**Seabed boundary layer lander, 6000 m**

**Who and why**
- Marine institutes need year-long records of the water just above the deep seabed, with seismic data from the same spot.
- The product is a free-fall lander. It sinks, stands on the bottom, drops its ballast on an acoustic command and floats up. No tether, no propulsion.

**Volume and cost**
- 6 a year.
- Hardware cost without instruments: €150,000. Expendables: €1,500 a dive.

**Use**
- 6000 m for one year; pressure housings tested at 1.25 times that pressure.
- Touchdown at 1.2 m/s or less.
- At the surface within 2.5 hours of the command.
- Failure of one release unit or its battery must not prevent recovery.
- Floats within 3° of upright, so that its surface beacon can be heard.

**Seismometer**
- Must rest on the sediment, free of the frame's vibration, even in a hollow 80 mm deep, and come back with the lander.

**Handling**
- Loads upright through a high-cube container door (2.34 m wide, 2.58 m high): at most 2.1 m by 2.1 m by 2.5 m high.
- Launch mass at most 1,100 kg.
- Two-leg sling, legs no flatter than 45°. No yielding at twice the launch weight.

**Must carry**
- Current profiler: body 170 mm, head 220 mm, 405 mm high, 15 kg, four M8 threads on a 60 mm radius.
- CTD probe: 70 mm diameter with a 78 mm collar, 470 mm long.
- Sound recorder: 90 mm diameter, 100 mm long.
- Camera, lamp and attitude sensor, each under 80 mm across.
- Three-component seismometer: 100 mm diameter, 105 mm high.
- Instrument supply 14.4 V, 0.5 W on average over the year.

**Maker**
- A mid-sized marine equipment firm with machining, fabrication, plastics and electronics shops, and regional suppliers for casting, forging, moulding, extrusion, printing, cutting and coating.

# The design

**What the brief asks in numbers**

Sea pressure at 6000 m is 61 MPa, and 76 MPa in the test. Surfacing in 2.5 hours means at least 0.67 m/s. My weight budget is 904 kg: 564 kg of lander and 340 kg of ballast. The full sum comes to 997 kg, so I size crane loads for 997 kg.

**Decisions**

1. **The seismometer takes the middle.** It sits in its own glass sphere (OBS), 528 mm across its shell, on a steel sinker. Beside the lander it would make the whole 2.35 m wide, over the limit. Four posts on a 1248 mm square stand round it, tied by rings at 298, 790 and 1455 mm and by rails at 2001 mm.

2. **Lift comes from glass and foam.** Eight 17 inch spheres give 8 × 26 = 208 kg. A syntactic foam ring of 264 litres at 0.6 g/cm³ gives about 113 kg. Foam alone would replace the spheres and their shells with 490 litres and add some 130 kg, so the launch mass would pass 1,100 kg. Glass alone would be lighter, but would leave all the lift to vessels that can implode in a chain. Net lift is an estimated 130 kg.

3. **The ballast sets the landing speed.** A plate 1480 mm square and 35 mm thick, with a 980 mm opening for the OBS, weighs 295 kg in water. I estimate 1 m/s down and 0.9 m/s up. It is mild steel with its mill scale on, because it serves one dive and the expendables have a price limit.

4. **The frame is grade 2 titanium.** It weighs about 115 kg. The same tubes and plates in stainless would add 89 kg in water and leave 41 kg of lift. Speed goes with the root of lift: 0.9 × √(41/130) = 0.5 m/s, or 3.3 hours. The dearer grade 5 goes only where strength demands it.

5. **The housings are grade 5.** The battery tube is 220 mm outside and 190 mm inside. Its bore sees 0.866 × 2 × 61 × 110²/(110² − 95²) = 416 MPa, and 518 MPa in the test. Grade 2 yields at 275 MPa, grade 5 at 830 MPa. I estimate 615 MPa at the lid's port edges in the test.

6. **The ballast hangs at two opposite corners.** One central rope would run through the OBS. Instead a bell-crank hook on each of two posts holds a tie rod. The ballast pulls 38 mm outboard of the hook's pin, and a rope on a 110 mm arm holds the hook shut. With half the ballast hanging in air, the rope carries 1668 × 38/(110 × cos 33°) = 0.69 kN. A slack rope lets the load open the hook.

7. **Either release drops both ropes.** A chain joins the two release hooks and carries a load ring. When one hook opens, its master link, 74 mm wide, runs out through the 90 mm ring. The ring drops and both ropes go slack. Each release has its own 26 Ah pack, board and transducer. Listening takes 0.7 mA × 8760 h = 6 Ah.

8. **Hook and lever spare the motor.** Together they reduce the load about fifteen times before it reaches the release shaft. Half a turn of the shaft frees the lever.
   - The sea pushes the 12 mm shaft in with 61 × 112 mm² = 6.8 kN. A ball thrust bearing rated 14 kN static takes it.
   - I estimate that the shaft needs 1.3 N m at depth. The gear motor gives 5 N m, 10 N m at peak.

9. **The OBS hangs on a slack, elastic tether.** It has 100 mm of slack, and a net stops it 139 mm above the deck position. If a wave drops the 60 kg unit the whole 239 mm in air, the 10 N/mm cord stretches 237 mm and pulls 2.37 kN. The 50 × 3 mm tether bar, taken as simply supported over 1170 mm, sees 141 MPa.

10. **The bails are solid 32 mm bar.** At twice the launch weight and 45°, each sling leg pulls 2 × 997 × 9.81/(2 × sin 45°) = 13.8 kN. Two bails on opposite top rails leave the middle open for lowering in the releases. Knees between the rails take the inward pull.

11. **The lander is trimmed.** The off-centre battery and instruments heel it with an estimated 7 kg m, against a righting moment of 34 kg m × sin(heel). That is 12°. Six stainless discs on the foam studs cancel it, and any stud takes two.

12. **The frame is kept off mild steel and zinc.** The frame's feet stand on acetal pins in the steel ballast. Acetal bushes and clamps and fibre ropes insulate the releases and their chain from the titanium frame, so the zinc anodes do not feed the frame.

**Making six a year**

- Tubes: sawn, and notched with three sizes of hole saw where they end on another tube. Closed tubes get 6 mm flood holes. Rings are rolled in quarters.
- Frame plates: laser-cut from 3, 5 and 8 mm sheet, then TIG welded. Float threads are tapped after welding, through a template.
- Housings and shafts: turned. Hooks and levers: milled from plate.
- Float shells: 96 halves a year do not repay an injection mould. They are thermoformed from 6 mm HDPE over one raised tool, which asks for draft and generous corners.
- Foam ring: routed from cast blocks in quarters that slide in between the posts. It shrinks 2.9 mm at depth, so disc springs, compressed 5.4 mm, follow it.
- Bought: spheres, instruments, gear motors, connectors, chain, net and battery packs.

**Leads**

Eight connectors on the battery lid serve six instruments, one spare and an arming plug. Leads lie along deck and tubes, tied every 150 mm. Inside, a turn of slack lets each lid lift clear with its wires on.

**Assembly and service**

1. Weld the frame from the feet up and tap the float tabs.
2. Slide in the foam, tie in the net, then fit studs, trim weights and springs.
3. Screw the current profiler, attitude sensor, camera and lamp to the deck. Build and pressure-test the releases and battery housing on the bench, and lower them in from above.
4. Strap the other instruments to the posts and hang the floats.
5. Stand the OBS in the ballast and lower the lander over it. Tapered pins catch feet that are up to 12 mm aside.
6. Fit ballast hooks, bridle and the OBS tether, insert the arming plugs, latch the releases and tension the ropes.
7. For a new battery, unscrew the battery lid and jack it off its O-rings with two M6 screws.

**Check against the brief**

- Size: met. 1.82 m across the floats, of 2.1 m allowed, and 2.25 m to the beacon's tip, of 2.5 m.
- Launch mass: met at 657 + 340 = 997 kg against 1,100 kg, though 10% over my own budget.
- Depth, test pressure and a year's service: to be tested. The glass spheres and the OBS ports are rated for work at 6700 m, or 68 MPa, and the bought connectors, relief valves, transducers and outside instruments for 6000 m. Their makers must confirm that they stand the test's 76 MPa, or they must give way to ones that do.
- Touchdown 1 m/s, surfacing in 1.9 hours: estimates, to be tested.
- One release or its battery failing: met in the layout. The chain's run through the ring with one hook shut is to be tested.
- Upright within 3°: under 1° estimated, to be tested.
- Seismometer: met for the 80 mm hollow, with 100 mm of slack. Freedom from vibration, and pulling free of the mud on the way up, are to be tested.
- Lifting: to be proof-tested. I estimate 230 MPa in the bails at 45°, against a yield of 275 MPa.
- Instruments: all have places. 350 Ah × 14.4 V over 8760 h gives 0.58 W on rated capacity: to be tested in the cold, with the logger's own draw.
- Volume: six a year needs no dedicated moulds or dies beyond simple forming tools.
- Cost: not costed. Mild steel ballast, grade 2 frame and thermoformed shells serve it, but whether the hardware stays within €150,000, and a dive's ballast and batteries within €1,500, has to be worked out from quotes.

Weak spots: both ballast hooks must open, and neither has a spare. They are drawn to open up to a friction of 1, which a test of fouled hooks under load must prove before the first dive. The masses of CTD, recorder and beacon are estimates, and heavier units would eat into the lift, so weigh them before trimming. The acetal foot pins stay on the seabed with the ballast; the buyer has yet to be asked whether they may.

design.py (build123d, millimetres) builds the pieces and their assembly, and ends with product, the parts list, where each made piece names the folder of its shop programs. Its other words: bodies: what moves as one, the first standing still; joins: how the copies of a body hold; joints: a tree, each at 0 in the pose drawn; stops: copies that meet at the end of a range; followers: pushed along until they touch; cables: drawn only; order: each copy with the way it comes from, and how far; show: about six seconds of the product at work; carries: the load of its use; yearly: how many are made in a year; spec: the ratings, loads, sizes and flows of such a product; drives: what moves each axis; tools: tool points with their payload. Part 1 of 4:

FILE: design.py
"""Free-fall seabed boundary layer lander, 6000 m: titanium frame, glass floats, foam ring, twin acoustic releases, ballast and seismometer (OBS)."""

import functools
import math
from collections import namedtuple

from build123d import *


# ---------------------------------------------------------------- ballast
BALLAST_SIDE, BALLAST_OPENING, BALLAST_T = 1480, 980, 35  # 295 kg in water against 130 kg of lift (145 at depth): 1 m/s down, 0.9 up
FOOT_PIN_D, FOOT_PIN_RISE, FOOT_PIN_TIP_D, FOOT_PIN_TAPER = 24, 70, 5, 25  # they catch the feet 12 aside, and centre them before the tie eyes arrive
FOOT_PAD_D, FOOT_PAD_T, FOOT_PIN_PRESS = 60, 3, 0.1  # the feet stand on the collars of acetal pins: no titanium touches steel, and nothing rusts where they slide
TIE_R, TIE_D, TIE_TOP = 765, 16, 492
TIE_EYE_Z, TIE_EYE_BORE, TIE_EYE_D, TIE_EYE_T, TIE_EYE_BOTTOM, TIE_EYE_HEEL = 532, 46, 74, 12, 468, 32
TIE_EYE_THROAT = 48  # degrees between the flanks of the eye's drop and its axis
PLUG_PLAY = 0.2  # of a rod in the hole that it is welded into
BALLAST_CORNER, BALLAST_EDGE = 3, 1  # its corners are cut round and its edges ground back, for the riggers' hands

# ---------------------------------------------------------------- frame
POST_AT = 624
RING_R = POST_AT * math.sqrt(2)
POST_D, POST_WALL, POST_TOP = 38, 3, 2022
RING_D, TUBE_D, TUBE_WALL = 34, 32, 2.5
# The bails are of solid bar. Under twice the launch weight, with slings at 60 degrees (at 45, the flattest allowed), against a yield of 275 MPa:
# bails 145 (230), uprights 135 (215), top rails 160 (195), lower rails 160 (165), knees 115 (205).
LIFT_WALL, RAIL_WALL = 5, 3  # of top rails and uprights, and of lower rails
LEG_TOP = 215  # the posts are butt-welded to their legs
LOW_Z, MID_Z, UP_Z, TOP_Z = 298, 790, 1455, 2001
THIN, PLATE, THICK = 3, 5, 8  # the three titanium plates
EDGE_BREAK, WINDOW_RIM = 0.3, 150  # plates over 300 long have their outline, and windows longer round than this, ground back; shorter plates are tumbled
FOOT_D, FOOT_HOLE = 150, 29  # loose on its pin, for the weldment's error
FOOT_Z = BALLAST_T + FOOT_PAD_T
FOOT_TOP = FOOT_Z + PLATE
POST_NOTCH, RING_NOTCH, TUBE_NOTCH, ROOT_GAP = 38.2, 35, 32.2, 0.1  # hole saws, as they cut
STUB_SINK, STRUT_SINK, RAIL_SINK = 0.4, 0.2, 0.2  # a straight notch goes on until it touches the curved ring
EAR, RING_EAR = 6, 0.7  # how far a notch's ears are cut back: mm on tubes, degrees on rings
FLOOD_D, FLOOD_FROM_END = 6, 90  # every tube floods, the posts through their open ends
BRACE_ANGLE, BRACE_Z = 27, 764  # degrees round the lower ring, and height on the post
STRUT_ANGLE, STRUT_Z = 10.5, 70
STUB_TOP, STUB_EYE_RISE, STUB_EYE_BORE = 495, 13, 16
BAIL_R, BAIL_RISE, BAIL_SPLAY = 95, 137, 23
TOP_CROSS_Y = 250
KNEE_FROM, KNEE_TO = 165, 310  # on the front and the side rail: knees take the slings' inward pull
DECK_CROSS_Y = 100
SHELF_BORE_R, SHELF_LAP, SHELF_Z = 620, 2, MID_Z + RING_D / 2
SHELF_WINDOW_R, SHELF_WINDOW_W, SHELF_WINDOW_ARC = 705, 100, 15  # under the foam, between its studs
BAR_D, BAR_WALL, BAR_END, BAR_LUG_R, BAR_LUG_W = 50, 3, 626, 585, 30  # the bar that carries the OBS lies on lugs of the shelf
BAR_RIB_TIP, BAR_RIB_ROOT = 24, 50  # a rib under each end takes its load to the post
SEAM = 1  # beside a quarter of the foam
DECK_Z = UP_Z + TUBE_D / 2
DECK_TOP = DECK_Z + PLATE
DECK_LONG, DECK_WING, DECK_CORNER = 580, 170, 20
DECK_WINDOWS = [((0, 185), (280, 110)), ((0, -210), (280, 160)), ((405, 0), (150, 140)), ((-405, 0), (150, 140))]  # middle and size
HANGER_Z, HANGER_OFFSET, HANGER_NOSE, HANGER_DROP, HANGER_TOE = 2176, 84, 28, 24, 30
HANGER_WINDOW = [(-165, 24), (165, 24), (0, 122)]
TAB_W, TAB_LAP = 30, 4

# ---------------------------------------------------------------- floats
GLASS_R, GLASS_WALL, TAPE_W, TAPE_T = 216, 14, 44, 1  # 17 inch spheres
FLOAT_X, FLOAT_Z = 267, (UP_Z + TOP_Z) / 2
SHELL_SHEET, SHELL_WALL, SHELL_DRAFT = 6, 3.6, 4
FLANGE, FLANGE_CUT = 532, 112
FLOAT_BOLT_R, FLOAT_BOLT_PITCH = 276, 62
FLOAT_HOLE, NUT_HOLE = 11, 18  # play for the frame's error and the shell's growth; room in a tab for a closing screw's nut
SHELL_FLOOR_R, SHELL_RIB_R, SHELL_BAND_R, SHELL_BAND_H = GLASS_R + 0.3, 238, 240, 34  # inside sizes
CROWN_R, CROWN_H, CROWN_DISH, CROWN_EDGE, BAND_EDGE = 122, 257, 28, 6, 4
RIBS = [(21, 0), (66, 0), (114, 20), (159, 0)]  # angle and spread of each pair of ribs
RIB_W, RIB_EDGE, RIB_DRAFT = 44, 9, 3
WIDE_RIB_FROM, WIDE_RIB_LEAN = (150, 0, 136), 40  # the wide ribs stop short of the crown
BLEND, WIDE_BLEND, SKIRT = 3, 8, 14  # hollow corners on the outside of the formed sheet
DRAIN_D, DRAIN_R, DRAIN_ANGLES = 8, 108, (160, 245, 340)
TAB_Y = POST_AT + TUBE_D / 2
FLOAT_Y = TAB_Y + THICK + SHELL_WALL

# ---------------------------------------------------------------- foam ring and limit net
FOAM_D, FOAM_BORE, FOAM_H = 1560, 1260, 400
FOAM_Z = SHELF_Z + THIN
STUD_R, STUD_STEP, STUD_HOLE, STUD_L, STUD_RISE = 705, 30, 18, 500, 18
FOAM_HOLE = 22  # loose on the studs, so that a quarter can shorten at depth
CAP_NUT_H, CAP_NUT_THREAD = 28, 21  # DIN 986 M16
# The foam shrinks by 2.9 at 6000 m. Disc springs on each stud follow it: 20.9 high when free, they press with 1.2 kN on deck and 0.6 at depth, against 0.1 of lift.
SPRING_D, SPRING_BORE, SPRING_T, SPRING_DISCS, SPRING_FITTED = 31.5, 16.3, 1.25, 11, 15.5
# Free of its ballast, with the OBS hanging, the lander has its centre of buoyancy at 1435 and of gravity at 1379: it rights itself with 34 kg m x sin(heel).
# Battery housing and instruments heel it with 7 kg m; weights under the shelf, 1.9 kg each in water, cancel that and leave under 1 degree.
TRIM_D, TRIM_T, TRIM = 170, 12, {210: 1, 240: 2, 270: 1, 300: 2}  # a stud's angle, and the weights on it; any stud takes two
NET_MESH, NET_CORD, NET_HEM, NET_EYELET, NET_STUD_EYELET = 100, 3, 40, 20, 16.2
NET_SLIT_W, NET_SLIT_FROM, NET_SLIT_TO, NET_TAPE = 90, 35, 650, 15  # the ballast ropes fall through two taped slits
NET_NOTCH_W = 16  # for the bar's ribs


# ---------------------------------------------------------------- pressure housings
# They are of titanium grade 5 (yield 830 MPa); grade 2 would not do. Von Mises stress at 61 MPa, and at the test pressure of 76:
# battery bore 416 (518), battery lid at the edge of its ports 490 (615), release bore 359 (447), release caps at their holes 420 (525). The walls yield at 122 before they buckle.
Housing = namedtuple("Housing", "d bore seat length flange bolt bolt_l bolts bolt_r")
RELEASE = Housing(d=150, bore=126, seat=128, length=450, flange=22, bolt=5, bolt_l=30, bolts=6, bolt_r=69.5)
BATTERY = Housing(d=220, bore=190, seat=192, length=355, flange=36, bolt=6, bolt_l=45, bolts=8, bolt_r=103.5)
SPIGOT_L, SPIGOT_PLAY, SEAT_L, LEAD_L, LEAD_IN, EDGE = 22, 0.1, 24, 3, 1, 0.5
CORD, GROOVE_W, GROOVE_DEPTH, GROOVES = 3.5, 4.8, 2.8, (4, 12)  # O-rings squeezed 20%
PORT_D, PORT_PITCH, PORT_DRILL, PORT_DEPTH, PORT_STEM = 11.11, 1.27, 9.9, 16, 12  # 7/16-20 UNF bulkhead port
SPACER_AF, SPACER_L, SPACER_STUD = 8, 125, 10
RELEASE_VENT, BATTERY_VENT = (0, 38), (40, 0)  # relief valves for gas from the cells
ARMING_AT = (0, -38)  # a release is dead until its plug is in
DISC_T, STANDOFF_D, STANDOFF_L, BOARD_T, BOARD_HOLE, BOARD_INSET = 4, 4.2, 12, 1.6, 3.2, 5
WAY_D, GROMMET_BORE, GROMMET_D, GROMMET_LIP = 10, 7, 13, 1.5
PAD_T, PAD_SQUEEZED = 5, 3.5  # foam between a pack and the disc over it

# ---------------------------------------------------------------- acoustic release; heights from the bottom cap's face
RELEASE_X, RELEASE_Z = 210, 1475
RELEASE_FLOOR = RELEASE.flange + SPIGOT_L
RELEASE_TOP = 2 * RELEASE.flange + RELEASE.length
RELEASE_HOLE = 184  # in the deck
TONGUE_D, TONGUE_W, TONGUE_H = 118, 44, 32
TONGUE_BOLTS, TONGUE_DOWELS, DOWEL_D = [(-26, -17), (8, -17)], [(-45, -17), (45, -17)], 8
SHAFT_AT, SHAFT_D, SHAFT_L, SHAFT_PLAY = (-12, 30), 12, 97, 0.05
SHAFT_HEAD_D, SHAFT_HEAD_L, HEAD_GAP, BEVEL_MID = 18, 23, 0.5, 15
SHAFT_CORD, SHAFT_GROOVES, SHAFT_GROOVE_W, SHAFT_GROOVE_D, BACK_UP_T = 1.5, (32, 42), 3, 9.6, 1
SEAL_LEAD, SEAL_LEAD_L = 0.5, 1.5  # the shaft's O-rings enter bush and cap through lead-ins of 18 degrees (ISO 3601-2)
STEM_D, SHAFT_FLAT, SHAFT_FLAT_FROM = 8, 3.5, 88
BUSH_D, BUSH_L, BUSH_SEAT_L, BUSH_FLANGE_D, BUSH_FLANGE, BUSH_PRESS = 15, 14, 14.3, 19, 2, 0.05
# The sea pushes the shaft in with 6.9 kN: through its shoulder (140 MPa) and a collar that backs the whole ball track, into a dry bearing under a bronze cover.
THRUST_BORE, THRUST_D, THRUST_H, THRUST_SEAT_T, THRUST_SEAT_BORE = 10, 24, 9, 2.5, 11  # bearing 51100
COLLAR_D, COLLAR_T, POCKET_D = 22, 6, 25
POCKET_DEPTH = THRUST_H + COLLAR_T + HEAD_GAP
COVER_SIDE, COVER_T, COVER_PITCH, COVER_TURN = 34, 7, 24, 22
SHAFT_Z = -TONGUE_H - BUSH_FLANGE - HEAD_GAP
SHAFT_SHOULDER = RELEASE_FLOOR - THRUST_H - COLLAR_T - SHAFT_Z
COUPLING_D, COUPLING_L, COUPLING_SCREWS, CAM_R, CAM_FROM, CAM_ARC = 20, 27, (6.5, 16), 6, 20, (270, 164)
COUPLING_Z = RELEASE_FLOOR + COVER_T + 0.2
MOTOR_D, MOTOR_L, MOTOR_PILOT, MOTOR_BOLT_R, MOTOR_SHAFT_D, MOTOR_SHAFT_L, MOTOR_FLAT = 36, 95, 22, 14, 8, 20, 3.5
# Subminiature switch with a roller lever and gold contacts (Omron SS-01GL2); its points are from the middle between its holes. It trips with the roller's top 14.5 +-1 from them; the cam holds that at 17 or 13.
SWITCH_BODY, SWITCH_TOP, SWITCH_HOLES, SWITCH_HINGE = (19.8, 10.2, 6.4), 7.3, 9.5, (-7.9, 7.3)
ROLLER_D, ROLLER_W, ROLLER_REACH, ROLLER_RISE, SWITCH_STRIP, SWITCH_KNUCKLE, SWITCH_SWING = 4.8, 3.2, 14.5, 2.7, 0.4, 2, 18
SWITCH_AT = 23  # from its holes to the shaft
ROLLER_Y = SWITCH_AT - CAM_R - ROLLER_D / 2 - SWITCH_HINGE[1]  # the roller's centre from the hinge, on the cam's low half
ROLLER_X = math.sqrt(ROLLER_REACH ** 2 + ROLLER_RISE ** 2 - ROLLER_Y ** 2)
SWITCH_MIDDLE = (SHAFT_AT[0] - SWITCH_HINGE[0] - ROLLER_X, SHAFT_AT[1] - SWITCH_AT)
SHORT_SPACER_L, RELEASE_SPACER_L, CHASSIS_D, CHASSIS_SPACER_R, CHASSIS_WAY_R, CHASSIS_ANGLE = 35, 100, 122, 42, 43, 63
MOTOR_PLATE_Z = RELEASE_FLOOR + SHORT_SPACER_L
PACK_DISC_Z = MOTOR_PLATE_Z + DISC_T + RELEASE_SPACER_L
BOARD_DISC_Z = PACK_DISC_Z + DISC_T + 2 * RELEASE_SPACER_L
RELEASE_PACK_D, SMALL_BOARD = 74, (72, 60)
TRANSDUCER_D, TRANSDUCER_H = 44, 70
YOKE_T, YOKE_IN, YOKE_OUT, YOKE_FOOT, YOKE_FOOT_H, YOKE_SHOULDER, YOKE_BOLT_X = 20, 28, 44, 63, 14, 100, 53
YOKE_EYE_D, YOKE_EYE_L, YOKE_EYE_BORE, YOKE_BUSH_FLANGE = 48, 30, 30, 3
YOKE_H = HANGER_Z - RELEASE_Z - RELEASE_TOP
HANGER_SPACER_D = 38
CLAMP_H, CLAMP_GAP, CLAMP_EAR, CLAMP_EAR_T, CLAMP_BODY, CLAMP_BACK = 30, 1.5, 108, 20, 82, 90
CLAMP_BOLT_X, CLAMP_SCREW = 96, (70, 74)
# The latch lies in the plane x = 0; its points are (y, z). The link lies at y = 0, level with the hook's pin and 28 beside it, so the load
# turns the hook until it hangs straight down. The chain pulls sideways with 1.8 times the load: the hook still opens up to a friction of 0.6 in its bushes.
# Hook and lever reduce the load 15 times. At 2500 kg no section of hook, lever, pins or shaft sees more than 185 MPa.
LATCH_T, HUB_R, LATCH_BUSH_D, LATCH_BUSH_FLANGE_D, END_PLAY, BUSH_PLAY = 16, 20, 24, 27, 0.5, 0.15
HOOK_AT, LEVER_AT, HOOK_SWING, LEVER_SWING = (-28, -170), (62, -165), 90, 18
HOOK_SEAT_END, HOOK_TIP, HOOK_TIP_TOP, HOOK_TIP_Z, HOOK_LAND, HOOK_TIP_T = 38, 71, -4, -16, 6, 11
HOOK_BELLY, HOOK_TAIL, HOOK_TAIL_W = [(8, -31), (33, -31), (55, -24)], 34, 16
LEVER_REACH, LEVER_TIP_W, LEVER_TOE, LEVER_SHIN, LEVER_HEEL, LEVER_TOE_H = 118.5, 15, -24, -13.5, 10, 14  # the shaft covers 4.6 of its tip, and clears it by 3.4
LEVER_FACE = SHAFT_AT[1] + math.sqrt((SHAFT_HEAD_D / 2) ** 2 - (SHAFT_AT[0] + LATCH_T / 2) ** 2) - LEVER_AT[0] + 0.02
LEVER_SEAT = HOOK_AT[1] + HOOK_TIP_Z - LEVER_AT[1]
LEVER_KNEE, LEVER_STOP_ARM, HOOK_STOP_ARM = 60, 72, 30
CHEEK = [(-54, -2), (54, -2), (54, -50), (82, -130), (82, -188), (-52, -188), (-52, -150), (-40, -120), (-40, -50), (-54, -36)]
CHEEK_NOTCH_W, CHEEK_NOTCH_TOP, CORNER = 16, -148, 6  # the notch keeps the link on its seat
ANODE_D, ANODE_L, ANODE_NECK, ANODE_STUD = 42, 29, 7, 12
ANODE_AT, ANODE_WASHER = (-18, -100), (8.4, 15, 0.8)  # screwed tight into the outer cheek, on a serrated washer that bites through the passive film

# Hexagon-headed shoulder pins: shank, grip, thread, across flats.
Pin = namedtuple("Pin", "d grip thread af")
LATCH_PIN, LATCH_STOP = Pin(20, TONGUE_W + 2 * THICK, 12, 24), Pin(12, TONGUE_W + 2 * THICK, 8, 17)
HOOK_PIN, HOOK_STOP = Pin(16, POST_D + 2 * THICK, 10, 22), Pin(12, POST_D + 2 * THICK, 8, 17)
HANGER_PIN = Pin(24, 2 * HANGER_OFFSET + PLATE, 16, 30)
PIN_HEAD, PIN_PLAY, HANGER_PLAY = 6, 0.05, 0.5
PIN_FLOAT = 1  # a shank is so much longer than its grip, which two rolled plates put out by 0.8 at worst: no nut draws the cheeks onto a hook

# ---------------------------------------------------------------- bridle and ballast hooks; a hook's points are (outward, up) from its pin
MASTER_LINK, CHAIN_LINK = (80, 50, 12), (32, 16, 8)  # inside length, inside width, bar
MASTER_LEAN, SIDE_LINKS, LINK_PLAY = 45, 5, 0.05
LOAD_RING_BORE, LOAD_RING_BAR = 90, 12  # passes a master link
TURNBUCKLE_L, TURNBUCKLE_EYE, TURNBUCKLE_BAR, ROPE_D, SPLICE_R = 200, 18, 7, 5, 15.5
BALLAST_HOOK_R, BALLAST_HOOK_Z, BALLAST_HOOK_SWING, BRIDLE_DROP = 727, 582, 90, 250  # the ring drops to the tether bar
ARM_L, ARM_W, ARM_EYE, BILL_HUB, BILL_BACK, BILL_TIP, BILL_R = 110, 24, 12, 18, 16, 50, 66
BILL_SEAT = TIE_EYE_Z + math.sqrt((TIE_EYE_BORE / 2) ** 2 - (LATCH_T / 2) ** 2) - BALLAST_HOOK_Z - 0.02
HOOK_BUSH_D, HOOK_BUSH_FLANGE_D = 20, 28
HOOK_END_PLAY = 1.5  # between the welded cheeks
TAKE_UP = 5  # between the shut arm and the stop: the turnbuckle can draw the bill 8 higher, against an eye that stands high
HOOK_STOP_AT = (-(ARM_W + HOOK_STOP.d) / 2 - TAKE_UP, BILL_BACK + HOOK_STOP.d / 2)
BRACKET_IN, BRACKET_LOW, BRACKET_HIGH, BRACKET_NOTCH_W, BRACKET_NOTCH_TOP = -40, -57, 92, 18, -10
BRACKET_MOUTH_W, BRACKET_MOUTH_H = 42, 20  # the notch leads the tie eye in, and keeps it on the bill
SAFETY_AT = ((ARM_W + 10) / 2, 60)  # on deck a bolt through here blocks the arm

# ---------------------------------------------------------------- battery housing and instruments
BATTERY_Y, BATTERY_Z, ADCP_Y = 385, 1347, -420
BATTERY_FLOOR = BATTERY.flange + SPIGOT_L
BATTERY_TOP = 2 * BATTERY.flange + BATTERY.length
CRADLE_D, CRADLE_ROD_D, CRADLE_ROD_R, BATTERY_HOLE, MOUNT_R = 264, 12, 122, 224, 60
BATTERY_PACK_D, BATTERY_PACK_BORE, BATTERY_WAY_R, LOGGER_BOARD = 187, 20, 60, (120, 96)  # four layers of 19 D cells
BATTERY_DISC_Z = BATTERY_FLOOR + 2 * SPACER_L
PORTS, PORT_R, PLUG_D, PLUG_H = 8, 62, 16, 55
ADCP_D, ADCP_HEAD_D, ADCP_H, ADCP_HEAD_H, ADCP_BEAM, ADCP_FACE_D, ADCP_PLUG_Z = 170, 220, 405, 90, 20, 76, 50
ATTITUDE_D, ATTITUDE_H, POD_BOLT_R, POD_PLUG_HOLE, POD_PLUG_H = 60, 120, 19, 20, 36
CAMERA_X, CAMERA_Z, CAMERA_D, CAMERA_NECK_D = -530, 1394, 74, 50
LAMP_D, LAMP_H = 64, 34
# Strapped to a post: diameter, distance from the post's axis.
Seat = namedtuple("Seat", "d offset")
LARGE_SEAT, CTD_SEAT, SMALL_SEAT = Seat(90, 102), Seat(70, 66), Seat(50, 70)
SADDLE_H, SADDLE_LIP, SADDLE_FROM, BAND_W, BAND_T, BAND_GROOVE = 20, 2.5, 6, 12, 0.8, 12.5
LINER_T, BAND_BITE = 2.5, 0.5  # the squeezed rubber follows the saddle as it shrinks at depth, and keeps the metals apart
LOCATOR_Z, LOCATOR_L, LOCATOR_HEAD_L, LOCATOR_BANDS = 1570, 519, 64, (1615, 1900)
RECORDER_Z, RECORDER_L, HYDROPHONE, RECORDER_BANDS = 1882, 100, (22, 45), (1900, 1960)
CTD_Z, CTD_L, CTD_BANDS = FOAM_Z, 470, (1000, 1213)  # it stands on the shelf
CTD_GUARD_D, CTD_GUARD_L, CTD_WINDOW, CTD_DRAIN_Z, CTD_COLLAR_D, CTD_COLLAR = 48, 176, (22, 114), 14, 78, (218, 286)
BEACON_Z, BEACON_L, BEACON_MAST, SMALL_BANDS = 1700, 400, (16, 150), (1830, 1950)
FLASHER_Z, FLASHER_L, FLASHER_DOME = 1780, 270, (36, 50)

# ---------------------------------------------------------------- seismometer; heights from its equator
OBS_R, OBS_CROWN_R, OBS_H, OBS_LIP_R, OBS_BOLT_R, OBS_BOLTS, OBS_VENT = 239, 124, 272, 264, 254, 8, 20  # inside sizes
OBS_SHEET, OBS_WALL, OBS_FLOOR_R, OBS_RIBS = 8, 4.9, 228, 8
OBS_CROWN_HOLE = 24  # room for the eye bolt's nut
SINKER_D, SINKER_T, SINKER_COUNTERSINK = 280, 55, 19  # the OBS weighs 5 kg in water
OBS_Z = SINKER_T + OBS_H + OBS_WALL
OBS_LID_D, OBS_SEAT_D, OBS_SEAT_BORE, OBS_SEAT_BOLT_R, OBS_SEAT_PLAY = 250, 232, 184, 104, 0.1
SEAT_CORD, SEAT_NIP, SEAT_DRAIN_Z = 5, 0.6, 240  # the lip screws press an O-ring in each seat on the glass, so that the sphere cannot turn
PENETRATOR_TILT, PENETRATOR_TURN, PENETRATOR_HOLE, SPOT_D, SPOT_DEPTH, PENETRATOR_STEM = 43, 232, 11.4, 22, 0.5, 24
VACUUM_TILT, VACUUM_TURN = 15, 52  # the port by which the closed sphere is drawn down to 0.7 bar: 3.8 kN on its ground faces
OBS_BASE_Z, OBS_BASE_T, OBS_BASE_RIM, OBS_SPACER_R, OBS_DECK_D, OBS_BED = -165, 15, 128, 100, 300, 3
SENSOR_D, SENSOR_H, SENSOR_BOLT_R, OBS_PACK = 100, 105, 35, (190, 110)
OBS_DECK_Z, OBS_BOARD_Y, SEISMIC_BOARD = OBS_BASE_Z + OBS_BASE_T + SPACER_L, -60, (100, 70)
EYE_D, EYE_BAR, EYE_RISE, EYE_COLLAR, EYE_BOLT_L = 54, 12, 26, (30, 10), 20.5  # eye bolt DIN 580 M12, 340 kg
EYE_Z = OBS_Z + OBS_H + OBS_WALL + PLATE + EYE_RISE
OBS_LIFT = SHELF_Z - NET_CORD - EYE_Z - math.sqrt(EYE_D ** 2 - NET_EYELET ** 2) / 2
TETHER_SLACK = 100  # the OBS finds the bed in a hollow that deep; under the crane a slip line holds it up
# The tether is elastic. If a wave lifts the OBS (60 kg in air) to the net and drops it all 240, the cord stretches by 235 and pulls with 2.35 kN: 125 MPa in bar and ribs.
STAY = [(RING_R - TUBE_D / 2, 0, LOW_Z + 40), (RING_R - 150, 0, LOW_Z - 100), (OBS_LIP_R + 200, 0, LOW_Z - 120), (OBS_LIP_R, 0, OBS_Z)]  # a wire on each side, slack even then
FERRULE_D, FERRULE_L, FERRULE_FROM_BEND = 16, 32, 12
LEAD_LOOP, LEAD_PLUG_D, LEAD_PLUG_L = [(57, 222), (70, 218), (81, 220), (85, 230), (77, 238), (64, 238)], 20, 36  # tilt and turn on the shell
LEAD_END, ARMING_END = [(52, 241), (42, 247)], [(70, 247), (58, 250)]  # the lead's two tails

# ---------------------------------------------------------------- sockets on the boards, and wiring
RELEASE_SOCKETS = {"pack": (29, 8), "motor": (-19, 23), "switch": (-19, -23), "transducer": (-1, -24), "arming": (14, 24)}
SEISMIC_SOCKETS = {"pack": (43, 12), "arming": (24, 30), "seismometer": (-24, 28), "deck lead": (-24, -28)}
LOGGER_PACK_SOCKET = (0, -40)
LOGGER_SOCKETS = [(50, 20), (22, 41), (-22, 41), (-50, 20), (-50, -20), (-22, -41), (22, -41), (50, -20)]  # under the eight ports
RELEASE_LOOP_R, BATTERY_LOOP_R = (30, 44), 70  # the lids' leads lie in a turn, so that a lid lifts 150 clear with its plugs in
WIRE_D, CABLE_D, TETHER_D = 2.5, 8, 16

# ---------------------------------------------------------------- standard parts
PITCH = {2: 0.4, 3: 0.5, 4: 0.7, 5: 0.8, 6: 1, 8: 1.25, 10: 1.5, 12: 1.75, 16: 2}
CLEAR = {2: 2.4, 3: 3.4, 5: 5.5, 6: 6.6, 8: 9, 12: 13}
SOCKET_HEAD = {2: (3.8, 1.5), 3: (5.5, 2.5), 5: (8.5, 4), 6: (10, 5), 8: (13, 6), 12: (18, 10)}  # head, key
LOCK_NUT = {6: (10, 5.2, 7), 8: (13, 6.8, 9.2), 10: (16, 8.4, 11.4), 12: (18, 10.8, 14.4), 16: (24, 14.8, 19.6)}  # across flats, hexagon, height
WASHER = {8: (8.4, 16, 1.6), 10: (10.5, 20, 2), 12: (13, 24, 2.5), 16: (17, 30, 3)}
WIDE_WASHER = (17, 50, 3)
COUNTERSUNK_HEAD = 2.24  # diameters

UP, DOWN = (0, 0, 1), (0, 0, -1)
ON_FLOOR, HANGING = (Align.CENTER, Align.CENTER, Align.MIN), (Align.CENTER, Align.CENTER, Align.MAX)


# ================================================================ helpers
def polar(r, angle):
    return r * math.cos(math.radians(angle)), r * math.sin(math.radians(angle))


def circle_of(r, count, first=0):
    return [polar(r, first + 360 * k / count) for k in range(count)]


def turned(point, angle):
    return Vector(*point).rotate(Axis.Z, angle).X, Vector(*point).rotate(Axis.Z, angle).Y


# A hole from its mouth: diameter and depth as drilled; tap and tap_depth if it is threaded; reamed if it fits.
Bore = namedtuple("Bore", "at along d depth tap tap_depth reamed countersink", defaults=(0, 0, False, 0))


def tapped(at, along, size, thread, through=False):
    return Bore(at, along, round(size - PITCH[size], 1), thread if through else thread + 4 * PITCH[size], size, thread)


def notch(centre, along, d, reach=60):
    way = Vector(along).normalized()
    return Bore(tuple(Vector(centre) - way * reach), tuple(way), d, 2 * reach)


def drill(bores):
    """Cuts these holes in the part that is being built."""
    for bore in bores:
        with Locations(Plane(bore.at, z_dir=bore.along)):
            Cylinder(bore.d / 2, bore.depth, align=ON_FLOOR, mode=Mode.SUBTRACT)
            if bore.tap:
                Cylinder(bore.tap / 2, bore.tap_depth, align=ON_FLOOR, mode=Mode.SUBTRACT)
            if bore.countersink:
                Cone(bore.countersink / 2, 0, bore.countersink / 2, align=ON_FLOOR, mode=Mode.SUBTRACT)


def holes(places, d):
    """Cuts round holes in the sketch that is being built."""
    with Locations(*places):
        Circle(d / 2, mode=Mode.SUBTRACT)


def near(sketch, *points):
    return [sketch.vertices().sort_by_distance((*point, 0))[0] for point in points]


def rims(plate):
    """The edges of a flat plate that a hand or a lead meets: its outline and windows, on both faces."""
    return [edge for face in plate.faces().filter_by(Axis.Z) for wire in face.wires() if wire.length > WINDOW_RIM for edge in wire.edges()]


def section(profile):
    """The half section of a turned piece, from its (radius, height) corners."""
    with BuildSketch(Plane.XZ) as sketch:
        Polygon(*profile, align=None)
    return sketch.sketch


def hexagon(af, z=0):
    with BuildSketch(Plane.XY.offset(z)) as sketch:
        RegularPolygon(af / 2, 6, major_radius=False)
    return sketch.sketch


# ================================================================ frame: tubes
Tube = namedtuple("Tube", "start end bores mitre d wall", defaults=(0, TUBE_D, TUBE_WALL))  # along x


def floods(*places):
    return [Bore((x, 0, -TUBE_D / 2), UP, FLOOD_D, TUBE_D / 4) for x in places]


def slanted(angle, post_z, sink=0):
    """A tube from the axis of the post at +x to the lower ring, so many degrees round: its plane and its cuts."""
    foot, head = Vector(RING_R, 0, post_z), Vector(*polar(RING_R, angle), LOW_Z)
    way = (head - foot).normalized()
    plane = Plane(foot, x_dir=way, z_dir=Vector(UP) - way * way.Z)
    local = lambda direction: plane.to_local_coords(foot + Vector(*direction))
    length = round((head - foot).length)
    cuts = [notch((0, 0, 0), local(UP), POST_NOTCH), notch(plane.to_local_coords(head + way * sink), local(polar(1, angle + 90)), RING_NOTCH)]
    return plane, Tube(0, length, cuts + floods(length / 2))


RAIL_CUTS = [notch((x * POST_AT, 0, 0), DOWN, POST_NOTCH) for x in (-1, 1)] + floods(FLOOD_FROM_END - POST_AT, POST_AT - FLOOD_FROM_END)
RING_MEETS_RAIL = 1.5  # degrees from the post
RING_CUTS = [notch((x * polar(RING_R + RAIL_SINK, 45 + RING_MEETS_RAIL)[0], POST_AT - polar(RING_R + RAIL_SINK, 45 + RING_MEETS_RAIL)[1], 0),
                   (x * polar(1, 45 - RING_MEETS_RAIL)[0], polar(1, 45 - RING_MEETS_RAIL)[1], 0), RING_NOTCH) for x in (-1, 1)]
BAY_H, HANGER_STRUT_L = TOP_Z - UP_Z, POST_AT - RELEASE_X - HANGER_OFFSET - PLATE / 2
LEG = Tube(0, LEG_TOP - FOOT_TOP, [], d=POST_D, wall=POST_WALL)
POST = Tube(0, POST_TOP - LEG_TOP, [], d=POST_D, wall=POST_WALL)
TOP_RAIL = Tube(EAR - POST_AT, POST_AT - EAR, RAIL_CUTS, mitre=45, wall=LIFT_WALL)
LOWER_RAIL = Tube(EAR - POST_AT, POST_AT - EAR, RAIL_CUTS + RING_CUTS, mitre=45, wall=RAIL_WALL)
CROSS_TUBE = Tube(EAR - POST_AT, POST_AT - EAR, [notch((x * POST_AT, 0, 0), (0, 1, 0), TUBE_NOTCH) for x in (-1, 1)] + floods(FLOOD_FROM_END - POST_AT, POST_AT - FLOOD_FROM_END))
UPRIGHT = Tube(EAR, BAY_H - EAR, [notch((x, 0, 0), (0, 1, 0), TUBE_NOTCH) for x in (0, BAY_H)] + floods(FLOOD_FROM_END, BAY_H - FLOOD_FROM_END), wall=LIFT_WALL)
HANGER_STRUT = Tube(EAR, HANGER_STRUT_L, [notch((0, 0, 0), (0, 1, 0), TUBE_NOTCH), Bore((0, 0, -TUBE_D), UP, TUBE_NOTCH, TUBE_D)] + floods(HANGER_STRUT_L / 2))
STUB = Tube(EAR, STUB_TOP - LOW_Z, [notch((-STUB_SINK, 0, 0), (0, 1, 0), RING_NOTCH)] + floods(FLOOD_FROM_END / 2))
KNEE_L, KNEE_ANGLE = math.hypot(POST_AT - KNEE_FROM, POST_AT - KNEE_TO), math.degrees(math.atan2(POST_AT - KNEE_TO, POST_AT - KNEE_FROM))
KNEE_CUTS = [notch((x, 0, 0), (*polar(1, angle - KNEE_ANGLE), 0), TUBE_NOTCH) for x, angle in ((0, 0), (KNEE_L, 90))]
TOP_KNEE = Tube(EAR, round(KNEE_L) - EAR, KNEE_CUTS + floods(FLOOD_FROM_END) + [Bore((KNEE_L - FLOOD_FROM_END, 0, TUBE_D / 2), DOWN, FLOOD_D, TUBE_D / 4)])
TETHER_BAR = Tube(-BAR_END, BAR_END, [], d=BAR_D, wall=BAR_WALL)
LEFT_BRACE_PLANE, LEFT_BRACE = slanted(-BRACE_ANGLE, BRACE_Z)
RIGHT_BRACE_PLANE, RIGHT_BRACE = slanted(BRACE_ANGLE, BRACE_Z)
LEFT_STRUT_PLANE, LEFT_STRUT = slanted(-STRUT_ANGLE, STRUT_Z, STRUT_SINK)
RIGHT_STRUT_PLANE, RIGHT_STRUT = slanted(STRUT_ANGLE, STRUT_Z, STRUT_SINK)


def sawn_tube(tube):
    with BuildPart() as part:
        over = tube.d if tube.mitre else 0
        with BuildSketch(Plane.YZ.offset(tube.start - over)):
            Circle(tube.d / 2)
            Circle(tube.d / 2 - tube.wall, mode=Mode.SUBTRACT)
        extrude(amount=tube.end - tube.start + 2 * over)
        if tube.mitre:
            for x, angle in ((tube.start, 180 - tube.mitre), (tube.end, tube.mitre)):
                split(bisect_by=Plane((x, 0, 0), z_dir=(*polar(1, angle), 0)), keep=Keep.BOTTOM)
        drill(tube.bores)
    return part.part


def make_leg():
    return sawn_tube(LEG)


def make_post():
    tube = sawn_tube(POST)
    with BuildPart() as part:
        add(tube)
        chamfer(part.faces().sort_by(Axis.X)[-1].edges(), EDGE)
    return part.part


def make_top_rail():
    return sawn_tube(TOP_RAIL)


def make_lower_rail():
    return sawn_tube(LOWER_RAIL)


def make_cross_tube():
    return sawn_tube(CROSS_TUBE)


def make_upright():
    return sawn_tube(UPRIGHT)


def make_hanger_strut():
    return sawn_tube(HANGER_STRUT)


def make_top_knee():
    return sawn_tube(TOP_KNEE)


def make_tether_bar():
    return sawn_tube(TETHER_BAR)


def make_stub():
    return sawn_tube(STUB)


def make_left_brace():
    return sawn_tube(LEFT_BRACE)


def make_right_brace():
    return sawn_tube(RIGHT_BRACE)


def make_left_strut():
    return sawn_tube(LEFT_STRUT)


def make_right_strut():
    return sawn_tube(RIGHT_STRUT)


RING_FLOOD_ANGLES = (20, 70)
RING_BORES = [notch((*polar(RING_R, a), 0), DOWN, POST_NOTCH) for a in (0, 90)] + [Bore((*polar(RING_R, a), -RING_D / 2), UP, FLOOD_D, RING_D / 4) for a in RING_FLOOD_ANGLES]


def make_ring_quarter():
    with BuildPart() as part:
        with BuildSketch(Plane.XZ.rotated((0, 0, RING_EAR))):
            with Locations((RING_R, 0)):
                Circle(RING_D / 2)
                Circle(RING_D / 2 - TUBE_WALL, mode=Mode.SUBTRACT)
        revolve(axis=Axis.Z, revolution_arc=90 - 2 * RING_EAR)
        drill(RING_BORES)
    return part.part


BAIL_KNEE = (polar(BAIL_R, BAIL_SPLAY)[0], BAIL_RISE - BAIL_R + polar(BAIL_R, BAIL_SPLAY)[1])
BAIL_LEG = round(BAIL_KNEE[1] / math.cos(math.radians(BAIL_SPLAY)) - EAR - 2)
BAIL_FOOT = (BAIL_KNEE[0] + polar(BAIL_LEG, BAIL_SPLAY - 90)[0], BAIL_KNEE[1] + polar(BAIL_LEG, BAIL_SPLAY - 90)[1])
BAIL_BORES = [notch((x * BAIL_FOOT[0], 0, 0), (-x, 0, 0), TUBE_NOTCH) for x in (-1, 1)]


def make_bail():
    with BuildPart() as part:
        with BuildLine(Plane.XZ) as path:
            Line(BAIL_FOOT, BAIL_KNEE)
            ThreePointArc(BAIL_KNEE, (0, BAIL_RISE), (-BAIL_KNEE[0], BAIL_KNEE[1]))
            Line((-BAIL_KNEE[0], BAIL_KNEE[1]), (-BAIL_FOOT[0], BAIL_FOOT[1]))
        with BuildSketch(Plane(path.line @ 0, z_dir=path.line % 0)):
            Circle(TUBE_D / 2)
        sweep(path=path.line)
        drill(BAIL_BORES)
    return part.part


CRADLE_ROD_L = DECK_Z - BATTERY_Z


def make_cradle_rod():
    with BuildPart() as part:
        Cylinder(CRADLE_ROD_D / 2, CRADLE_ROD_L, align=ON_FLOOR)
    return part.part


# ================================================================ frame: plates
def make_foot():
    with BuildPart() as part:
        with BuildSketch():
            Circle(FOOT_D / 2)
            holes([(0, 0)], FOOT_HOLE)
        extrude(amount=PLATE)
    return part.part


def make_bar_rib():
    post = RING_R - POST_D / 2
    with BuildPart() as part:
        with BuildSketch():
            Polygon((BAR_LUG_R, 0), (BAR_LUG_R, -BAR_RIB_TIP), (post, -BAR_RIB_ROOT), (post, 0), align=None)
        extrude(amount=THICK)
    return part.part


def make_stub_eye():
    with BuildPart() as part:
        with BuildSketch():
            Rectangle(TUBE_D, STUB_EYE_RISE + EAR / 2, align=(Align.CENTER, Align.MIN))
            with Locations((0, STUB_EYE_RISE + EAR / 2)):
                Circle(TUBE_D / 2)
                Circle(STUB_EYE_BORE / 2, mode=Mode.SUBTRACT)
        extrude(amount=THICK)
    return part.part


QUARTER_STUDS = [polar(STUD_R, 45 + k * STUD_STEP) for k in (-1, 0, 1)]


def make_shelf_quarter():
    with BuildPart() as part:
        with BuildSketch():
            Circle(RING_R + SHELF_LAP)
            Circle(SHELF_BORE_R, mode=Mode.SUBTRACT)
            with PolarLocations(BAR_LUG_R, 4):
                Rectangle(SHELF_BORE_R - BAR_LUG_R + EAR, 2 * BAR_LUG_W, align=(Align.MIN, Align.CENTER))
            for angle in (45 - STUD_STEP / 2, 45 + STUD_STEP / 2):
                SlotArc(Edge.make_circle(SHELF_WINDOW_R, start_angle=angle - SHELF_WINDOW_ARC / 2, end_angle=angle + SHELF_WINDOW_ARC / 2), SHELF_WINDOW_W, mode=Mode.SUBTRACT)
            with Locations((ROOT_GAP / 2, ROOT_GAP / 2)):
                Rectangle(2 * RING_R, 2 * RING_R, align=Align.MIN, mode=Mode.INTERSECT)
            holes([(RING_R, 0), (0, RING_R)], POST_D + 2 * SEAM)
            holes(QUARTER_STUDS, STUD_HOLE)
        extrude(amount=THIN)
        chamfer(rims(part), EDGE_BREAK)
    return part.part


# A float's screws on one cut corner, and the tab under them, from the float's centre.
CORNER_BOLTS = [turned((FLOAT_BOLT_R, k * FLOAT_BOLT_PITCH), 45) for k in (-1, 0, 1)]
FLOAT_BOLTS = [turned(bolt, 90 * k) for k in range(4) for bolt in CORNER_BOLTS]
TAB_NEAR, TAB_FAR = ((FLOAT_BOLT_R + s * TAB_W / 2) * math.sqrt(2) for s in (-1, 1))
TAB_TOP = BAY_H / 2 + TAB_LAP
TAB_END = POST_AT - FLOAT_X - math.sqrt((POST_NOTCH / 2) ** 2 - (TUBE_D / 2) ** 2) + EDGE_BREAK  # its ground edge meets the post
CLOSING_BOLTS = FLOAT_BOLTS[1::3]  # the middle screw of each corner shuts the shell on the bench; the others hang it on the frame
HANGING_BOLTS = [bolt for bolt in FLOAT_BOLTS if bolt not in CLOSING_BOLTS]
OUTER_TAB_BORES = [tapped((*at, THICK), DOWN, 8, THICK, True) for at in CORNER_BOLTS[::2]]
MIDDLE_TAB_BORES = [tapped((s * (FLOAT_X - x), y, THICK), DOWN, 8, THICK, True) for s in (-1, 1) for x, y in CORNER_BOLTS[::2]]


def make_outer_tab():
    with BuildPart() as part:
        with BuildSketch():
            Polygon((TAB_NEAR - TAB_TOP, TAB_TOP), (TAB_END, TAB_NEAR - TAB_END), (TAB_END, TAB_FAR - TAB_END), (TAB_FAR - TAB_TOP, TAB_TOP), align=None)
            holes(CLOSING_BOLTS[:1], NUT_HOLE)
        extrude(amount=THICK)
        chamfer(rims(part), EDGE_BREAK)
        drill(OUTER_TAB_BORES)
    return part.part


def make_middle_tab():
    inner, outer = FLOAT_X - TAB_FAR + TAB_TOP, FLOAT_X - TAB_NEAR + TAB_TOP
    with BuildPart() as part:
        with BuildSketch():
            Polygon((0, TAB_NEAR - FLOAT_X), (outer, TAB_TOP), (inner, TAB_TOP), (0, TAB_FAR - FLOAT_X), (-inner, TAB_TOP), (-outer, TAB_TOP), align=None)
            holes([(s * (FLOAT_X - x), y) for s in (-1, 1) for x, y in CLOSING_BOLTS[:1]], NUT_HOLE)
        extrude(amount=THICK)
        chamfer(rims(part), EDGE_BREAK)
        drill(MIDDLE_TAB_BORES)
    return part.part


def make_hanger_plate():
    rise, toe = HANGER_Z - TOP_Z, TOP_CROSS_Y + HANGER_TOE
    with BuildPart() as part:
        with BuildSketch() as sketch:
            with BuildLine():
                nose = polar(HANGER_NOSE, 58)
                Polyline((nose[0], rise + nose[1]), (toe, HANGER_TOE), (toe, 0), (TOP_CROSS_Y, 0), (TOP_CROSS_Y - 2 * HANGER_TOE, 0), (TOP_CROSS_Y - 3 * HANGER_TOE, -HANGER_DROP), (0, -HANGER_DROP))
                mirror(about=Plane.YZ)
                RadiusArc((-nose[0], rise + nose[1]), (nose[0], rise + nose[1]), HANGER_NOSE)
            make_face()
            holes([(-TOP_CROSS_Y, 0), (TOP_CROSS_Y, 0)], TUBE_NOTCH)
            holes([(0, rise)], HANGER_PIN.d + HANGER_PLAY)
            Polygon(*HANGER_WINDOW, align=None, mode=Mode.SUBTRACT)
            fillet(near(sketch, *HANGER_WINDOW), 2 * CORNER)
        extrude(amount=PLATE)
        chamfer(rims(part), EDGE_BREAK)
    return part.part


CLAMP_SCREWS = [(r * RELEASE_X + x * CLAMP_SCREW[0], y * CLAMP_SCREW[1]) for r in (1, -1) for y in (1, -1) for x in (1, -1)]
POD_BOLTS = circle_of(POD_BOLT_R, 2, 90)
MOUNT_BOLTS = circle_of(MOUNT_R, 4, 45)


def make_deck():
    with BuildPart() as part:
        with BuildSketch() as sketch:
            Rectangle(2 * DECK_LONG, 2 * (DECK_CROSS_Y + TAB_LAP))
            Rectangle(2 * DECK_WING, 2 * (POST_AT + TAB_LAP))
            fillet(sketch.vertices(), DECK_CORNER)
            holes(circle_of(POST_AT, 2, 90), TUBE_D + 4 * TAB_LAP)
            holes(circle_of(RELEASE_X, 2), RELEASE_HOLE)
            holes([(0, BATTERY_Y)], BATTERY_HOLE)
            holes([(x, y + ADCP_Y) for x, y in MOUNT_BOLTS] + CLAMP_SCREWS, CLEAR[8])
            holes([(pod + x, y) for pod in (CAMERA_X, 0, -CAMERA_X) for x, y in POD_BOLTS], CLEAR[5])
            holes(circle_of(CAMERA_X, 2), POD_PLUG_HOLE)
            for middle, size in DECK_WINDOWS:
                with Locations(middle):
                    RectangleRounded(*size, DECK_CORNER, mode=Mode.SUBTRACT)
        extrude(amount=PLATE)
        chamfer(rims(part), EDGE_BREAK)
    return part.part


def cap_bolts(housing):
    return circle_of(housing.bolt_r, housing.bolts, 180 / housing.bolts)


def make_battery_plate():
    with BuildPart() as part:
        with BuildSketch():
            Circle(CRADLE_D / 2)
            holes(MOUNT_BOLTS, CLEAR[8])
            holes(cap_bolts(BATTERY), SOCKET_HEAD[BATTERY.bolt][0] + 2)  # the cap's screw heads clock the housing
            holes([(0, 0)], MOUNT_R)
        extrude(amount=THICK)
    return part.part

def make_hook_cheek():
    post, eye = RING_R - BALLAST_HOOK_R + TAB_LAP, TIE_R - BALLAST_HOOK_R
    with BuildPart() as part:
        with BuildSketch() as sketch:
            with Locations((BRACKET_IN, BRACKET_LOW)):
                Rectangle(post - BRACKET_IN, BRACKET_HIGH - BRACKET_LOW, align=Align.MIN)
            fillet(sketch.vertices(), CORNER)
            with Locations((eye, BRACKET_LOW)):
                SlotOverall(2 * (BRACKET_NOTCH_TOP - BRACKET_LOW), BRACKET_NOTCH_W, rotation=90, mode=Mode.SUBTRACT)
                Polygon((-BRACKET_MOUTH_W / 2, 0), (BRACKET_MOUTH_W / 2, 0), (BRACKET_NOTCH_W / 2, BRACKET_MOUTH_H), (-BRACKET_NOTCH_W / 2, BRACKET_MOUTH_H), align=None, mode=Mode.SUBTRACT)
            holes([SAFETY_AT], CLEAR[8])
        extrude(amount=THICK)
        drill(HOOK_CHEEK_BORES)
    return part.part


HOOK_CHEEK_BORES = [Bore((*at, THICK), DOWN, pin.d, THICK, reamed=True) for at, pin in (((0, 0), HOOK_PIN), (HOOK_STOP_AT, HOOK_STOP))]


# ================================================================ buoyancy
DRAFT = math.tan(math.radians(SHELL_DRAFT))


def neck(sphere_r, crown_r, crown_h):
    """Where a crown's drafted flank meets its sphere."""
    reach = crown_r + crown_h * DRAFT
    z = (reach * DRAFT + math.sqrt(sphere_r ** 2 * (1 + DRAFT ** 2) - reach ** 2)) / (1 + DRAFT ** 2)
    return reach - z * DRAFT, z


def shell_rib(spread, wall):
    with BuildPart() as rib:
        with BuildSketch(Plane.XZ):
            Circle(SHELL_RIB_R + wall)
            with Locations((0, SHELL_BAND_H / 2)):
                Rectangle(FLANGE, CROWN_H - CROWN_DISH - SHELL_BAND_H / 2, align=(Align.MAX, Align.MIN), mode=Mode.INTERSECT)
        revolve(axis=Axis.Z)
        for side in (1, -1):
            outward = Vector(0, side, 0).rotate(Axis.X, side * RIB_DRAFT).rotate(Axis.Z, side * spread / 2)
            split(bisect_by=Plane(outward * (RIB_W / 2 + wall), z_dir=outward), keep=Keep.BOTTOM)
        if spread:
            split(bisect_by=Plane(WIDE_RIB_FROM, z_dir=Vector(1, 0, 0).rotate(Axis.Y, WIDE_RIB_LEAN)).offset(-wall), keep=Keep.TOP)
            fillet(rib.edges().filter_by(GeomType.LINE).filter_by(lambda edge: edge.center().Z > SHELL_BAND_H), 2 * RIB_EDGE + wall)
            fillet(rib.faces().filter_by(GeomType.SPHERE)[0].edges().filter_by(lambda edge: edge.center().Z > SHELL_BAND_H), RIB_EDGE + wall)
        else:
            split(bisect_by=Plane.YZ.offset(CROWN_R * 0.8), keep=Keep.TOP)
            fillet(rib.faces().filter_by(GeomType.SPHERE)[0].edges().sort_by(SortBy.LENGTH)[-2:], RIB_EDGE + wall)
    return rib.part


@functools.cache
def float_dome(wall, base):
    """The ribbed dome, wall outside the forming tool. The floors between the ribs hold the glass."""
    floor, band, ledge, slope = SHELL_FLOOR_R + wall, SHELL_BAND_R + wall, SHELL_BAND_H + wall, CROWN_DISH / CROWN_R
    dish = CROWN_H - CROWN_DISH + wall * math.hypot(1, slope)
    rim = dish + slope * (CROWN_R + wall)
    throat, foot, root = neck(floor, CROWN_R + wall, CROWN_H), (math.sqrt(floor ** 2 - ledge ** 2), ledge), (band - wall * DRAFT, wall)
    skirt, within = SHELL_BAND_R + SKIRT, SHELL_WALL - wall
    with BuildPart() as part:
        with BuildSketch(Plane.XZ) as sketch:
            with BuildLine():
                Polyline(throat, (CROWN_R + wall + (CROWN_H - rim) * DRAFT, rim), (0, dish), (0, base), (skirt, base), (skirt, wall), root, (band - ledge * DRAFT, ledge), foot)
                RadiusArc(foot, throat, -floor)
            make_face()
            fillet(near(sketch, (CROWN_R, rim)), CROWN_EDGE + wall)
            fillet(near(sketch, (band, ledge)), BAND_EDGE + wall)
            fillet(near(sketch, throat, foot), WIDE_BLEND + within)
            fillet(near(sketch, root), BLEND + within)
        revolve(axis=Axis.Z)
        for angle, spread in RIBS:
            rib = shell_rib(spread, wall)
            with PolarLocations(0, 2, angle):
                add(rib)
            fillet(part.edges(Select.NEW), BLEND + within)
    return part.part


FLOAT_BOLT_BORES = [Bore((*at, SHELL_WALL), DOWN, CLEAR[8] if at in CLOSING_BOLTS else FLOAT_HOLE, SHELL_WALL) for at in FLOAT_BOLTS]
DRAIN_BORES = [Bore((*polar(DRAIN_R, angle), CROWN_H + SHELL_WALL), DOWN, DRAIN_D, CROWN_DISH) for angle in DRAIN_ANGLES]


def make_float_shell():
    outside, inside = float_dome(SHELL_WALL, 1), float_dome(0, -1)
    with BuildPart() as part:
        with BuildSketch() as sketch:
            Rectangle(FLANGE, FLANGE)
            chamfer(sketch.vertices(), FLANGE_CUT)
        extrude(amount=SHELL_WALL)
        add(outside)
        add(inside, mode=Mode.SUBTRACT)
        drill(FLOAT_BOLT_BORES + DRAIN_BORES)
    return part.part


FOAM_BORES = [Bore((*at, z), way, FOAM_HOLE, FOAM_H / 2) for z, way in ((0, UP), (FOAM_H, DOWN)) for at in QUARTER_STUDS]


def make_foam_quarter():
    with BuildPart() as part:
        with BuildSketch():
            Circle(FOAM_D / 2)
            Circle(FOAM_BORE / 2, mode=Mode.SUBTRACT)
            with Locations((SEAM, SEAM)):
                Rectangle(FOAM_D, FOAM_D, align=Align.MIN, mode=Mode.INTERSECT)
        extrude(amount=FOAM_H)
        drill(FOAM_BORES)
    return part.part


def make_trim_weight():
    with BuildPart() as part:
        with BuildSketch():
            Circle(TRIM_D / 2)
            holes([(0, 0)], STUD_HOLE)
        extrude(amount=TRIM_T)
    return part.part


def make_limit_net():
    across, slit = 2 * (STUD_R // NET_MESH) + 1, NET_SLIT_TO - NET_SLIT_FROM
    slits = PolarLocations(NET_SLIT_FROM + slit / 2, 2, -45).local_locations
    with BuildPart() as part:
        with BuildSketch(mode=Mode.PRIVATE) as meshes:  # the middle mesh is a patch, with an eyelet for the tether
            with Locations(*(at for at in GridLocations(NET_MESH, NET_MESH, across, across).local_locations if 0 < at.position.length <= STUD_R)):
                Rectangle(NET_MESH - NET_CORD, NET_MESH - NET_CORD)
            Circle(STUD_R - NET_HEM / 2, mode=Mode.INTERSECT)
            with Locations(*slits):
                SlotOverall(slit + 2 * NET_TAPE, NET_SLIT_W + 2 * NET_TAPE, mode=Mode.SUBTRACT)
                SlotOverall(slit, NET_SLIT_W)
            with PolarLocations(STUD_R, 2, 45):
                SlotCenterToCenter(2 * (STUD_R - BAR_LUG_R), NET_NOTCH_W + 2 * NET_TAPE, mode=Mode.SUBTRACT)
                SlotCenterToCenter(2 * (STUD_R - BAR_LUG_R), NET_NOTCH_W)
        with BuildSketch():
            Circle(STUD_R + NET_HEM / 2)
            add(meshes.sketch, mode=Mode.SUBTRACT)
            holes(circle_of(STUD_R, 360 // STUD_STEP), NET_STUD_EYELET)
            holes([(0, 0)], NET_EYELET)
        extrude(amount=NET_CORD)
    return part.part


# ================================================================ pressure housings
def tube_bores(housing):
    thread = housing.bolt_l - housing.flange + 3 * PITCH[housing.bolt]
    return [tapped((*at, z), way, housing.bolt, round(thread)) for z, way in ((0, UP), (housing.length, DOWN)) for at in cap_bolts(housing)]


def seat_profile(housing):
    """An end of the tube's bore, from the mouth inward."""
    return [(housing.seat / 2 + LEAD_IN, 0), (housing.seat / 2, LEAD_L), (housing.seat / 2, SEAT_L), (housing.bore / 2, SEAT_L + LEAD_IN)]


def pressure_tube(housing):
    r, length, seat = housing.d / 2, housing.length, seat_profile(housing)
    with BuildPart() as part:
        revolve(section([(r, 0), (r, length), *((x, length - z) for x, z in seat), *seat[::-1]]), Axis.Z)
        drill(tube_bores(housing))
    return part.part


def cap_blank(housing):
    """Flange from z = 0, then the spigot with its two O-ring grooves."""
    r, spigot, groove, end = housing.d / 2, (housing.seat - SPIGOT_PLAY) / 2, housing.seat / 2 - GROOVE_DEPTH, housing.flange + SPIGOT_L
    grooves = [corner for z in (housing.flange + g for g in GROOVES) for corner in ((spigot, z), (groove, z), (groove, z + GROOVE_W), (spigot, z + GROOVE_W))]
    with BuildPart() as part:
        revolve(section([(0, 0), (r - LEAD_IN, 0), (r, LEAD_IN), (r, housing.flange), (spigot, housing.flange), *grooves, (spigot, end - LEAD_IN), (spigot - LEAD_IN, end), (0, end)]), Axis.Z)
        drill(cap_bolt_bores(housing))
    return part.part


def cap_bolt_bores(housing):
    return [Bore((*at, 0), UP, CLEAR[housing.bolt], housing.flange) for at in cap_bolts(housing)]


def port(at, housing):
    return Bore((*at, 0), UP, PORT_DRILL, housing.flange + SPIGOT_L, PORT_D, PORT_DEPTH)


def spacer_bores(places, z):
    return [tapped((*at, z), DOWN, 5, SPACER_STUD + 2) for at in places]


def board_holes(size):
    return [(x * (size[0] / 2 - BOARD_INSET), y * (size[1] / 2 - BOARD_INSET)) for x in (-1, 1) for y in (-1, 1)]


def bare_board(size):
    with BuildPart() as part:
        with BuildSketch():
            RectangleRounded(*size, BOARD_INSET)
            holes(board_holes(size), BOARD_HOLE)
        extrude(amount=BOARD_T)
    return part.part


def standoff_bores(size, y=0):
    return [Bore((at[0], at[1] + y, DISC_T), DOWN, STANDOFF_D, DISC_T) for at in board_holes(size)]


def chassis_disc(d, spacers, ways, bores):
    with BuildPart() as part:
        with BuildSketch():
            Circle(d / 2)
            holes(spacers, CLEAR[5])
            holes(ways, WAY_D)
        extrude(amount=DISC_T)
        drill(bores)
    return part.part


def pack_pad(d, ways=()):
    with BuildPart() as part:
        with BuildSketch():
            Circle(d / 2)
            if ways:
                holes(ways, GROMMET_D + 2)
        extrude(amount=PAD_T)
    return part.part


# ================================================================ acoustic release
RELEASE_SPACERS, RELEASE_WAYS = circle_of(CHASSIS_SPACER_R, 3, CHASSIS_ANGLE), circle_of(CHASSIS_WAY_R, 3, CHASSIS_ANGLE + 60)
MOTOR_BOLTS = circle_of(MOTOR_BOLT_R, 4, 45)
SWITCH_BOLTS = [(SWITCH_MIDDLE[0] + s * SWITCH_HOLES / 2, SWITCH_MIDDLE[1]) for s in (-1, 1)]
MOTOR_PLATE_BORES = [Bore((*SHAFT_AT, DISC_T), DOWN, MOTOR_PILOT + 0.1, DISC_T, reamed=True)]
MOTOR_PLATE_BORES += [Bore((SHAFT_AT[0] + x, SHAFT_AT[1] + y, DISC_T), DOWN, CLEAR[3] - 0.2, DISC_T) for x, y in MOTOR_BOLTS] + [tapped((*at, DISC_T), DOWN, 2, DISC_T, True) for at in SWITCH_BOLTS]
TONGUE_BORES = [Bore((TONGUE_W / 2, *at), (-1, 0, 0), CLEAR[12], TONGUE_W) for at in TONGUE_BOLTS]
TONGUE_BORES += [Bore((TONGUE_W / 2, *at), (-1, 0, 0), DOWEL_D, TONGUE_W, reamed=True) for at in TONGUE_DOWELS]
COVER_BOLTS = [(x * COVER_PITCH / 2, y * COVER_PITCH / 2) for x in (-1, 1) for y in (-1, 1)]
COVER_BORES = [tapped((SHAFT_AT[0] + x, SHAFT_AT[1] + y, RELEASE_FLOOR), DOWN, 5, 11) for x, y in (turned(at, COVER_TURN) for at in COVER_BOLTS)]
YOKE_BOLTS = circle_of(YOKE_BOLT_X, 2)
YOKE_CAP_BORES = [tapped((*at, 0), UP, 8, 13) for at in YOKE_BOLTS]
RELEASE_PORTS = [port(at, RELEASE) for at in ((0, 0), RELEASE_VENT, ARMING_AT)]


def make_release_tube():
    return pressure_tube(RELEASE)


def make_release_bottom_cap():
    blank = cap_blank(RELEASE)
    with BuildPart() as part:
        add(blank)
        with BuildSketch():
            Circle(TONGUE_D / 2)
            Rectangle(TONGUE_W, TONGUE_D + 2, mode=Mode.INTERSECT)
        extrude(amount=-TONGUE_H)
        drill([Bore((*SHAFT_AT, -TONGUE_H), UP, SHAFT_D, TONGUE_H + RELEASE_FLOOR)])
        drill([Bore((*SHAFT_AT, -TONGUE_H), UP, BUSH_D, BUSH_SEAT_L), Bore((*SHAFT_AT, RELEASE_FLOOR), DOWN, POCKET_D, POCKET_DEPTH)])
        with Locations((*SHAFT_AT, BUSH_SEAT_L - TONGUE_H)):
            Cone(SHAFT_D / 2 + SEAL_LEAD, SHAFT_D / 2, SEAL_LEAD_L, align=ON_FLOOR, mode=Mode.SUBTRACT)
        drill(TONGUE_BORES + COVER_BORES + spacer_bores(RELEASE_SPACERS, RELEASE_FLOOR))
    return part.part


def make_release_top_cap():
    blank = cap_blank(RELEASE)
    with BuildPart() as part:
        add(blank)
        drill(RELEASE_PORTS + YOKE_CAP_BORES)
    return part.part
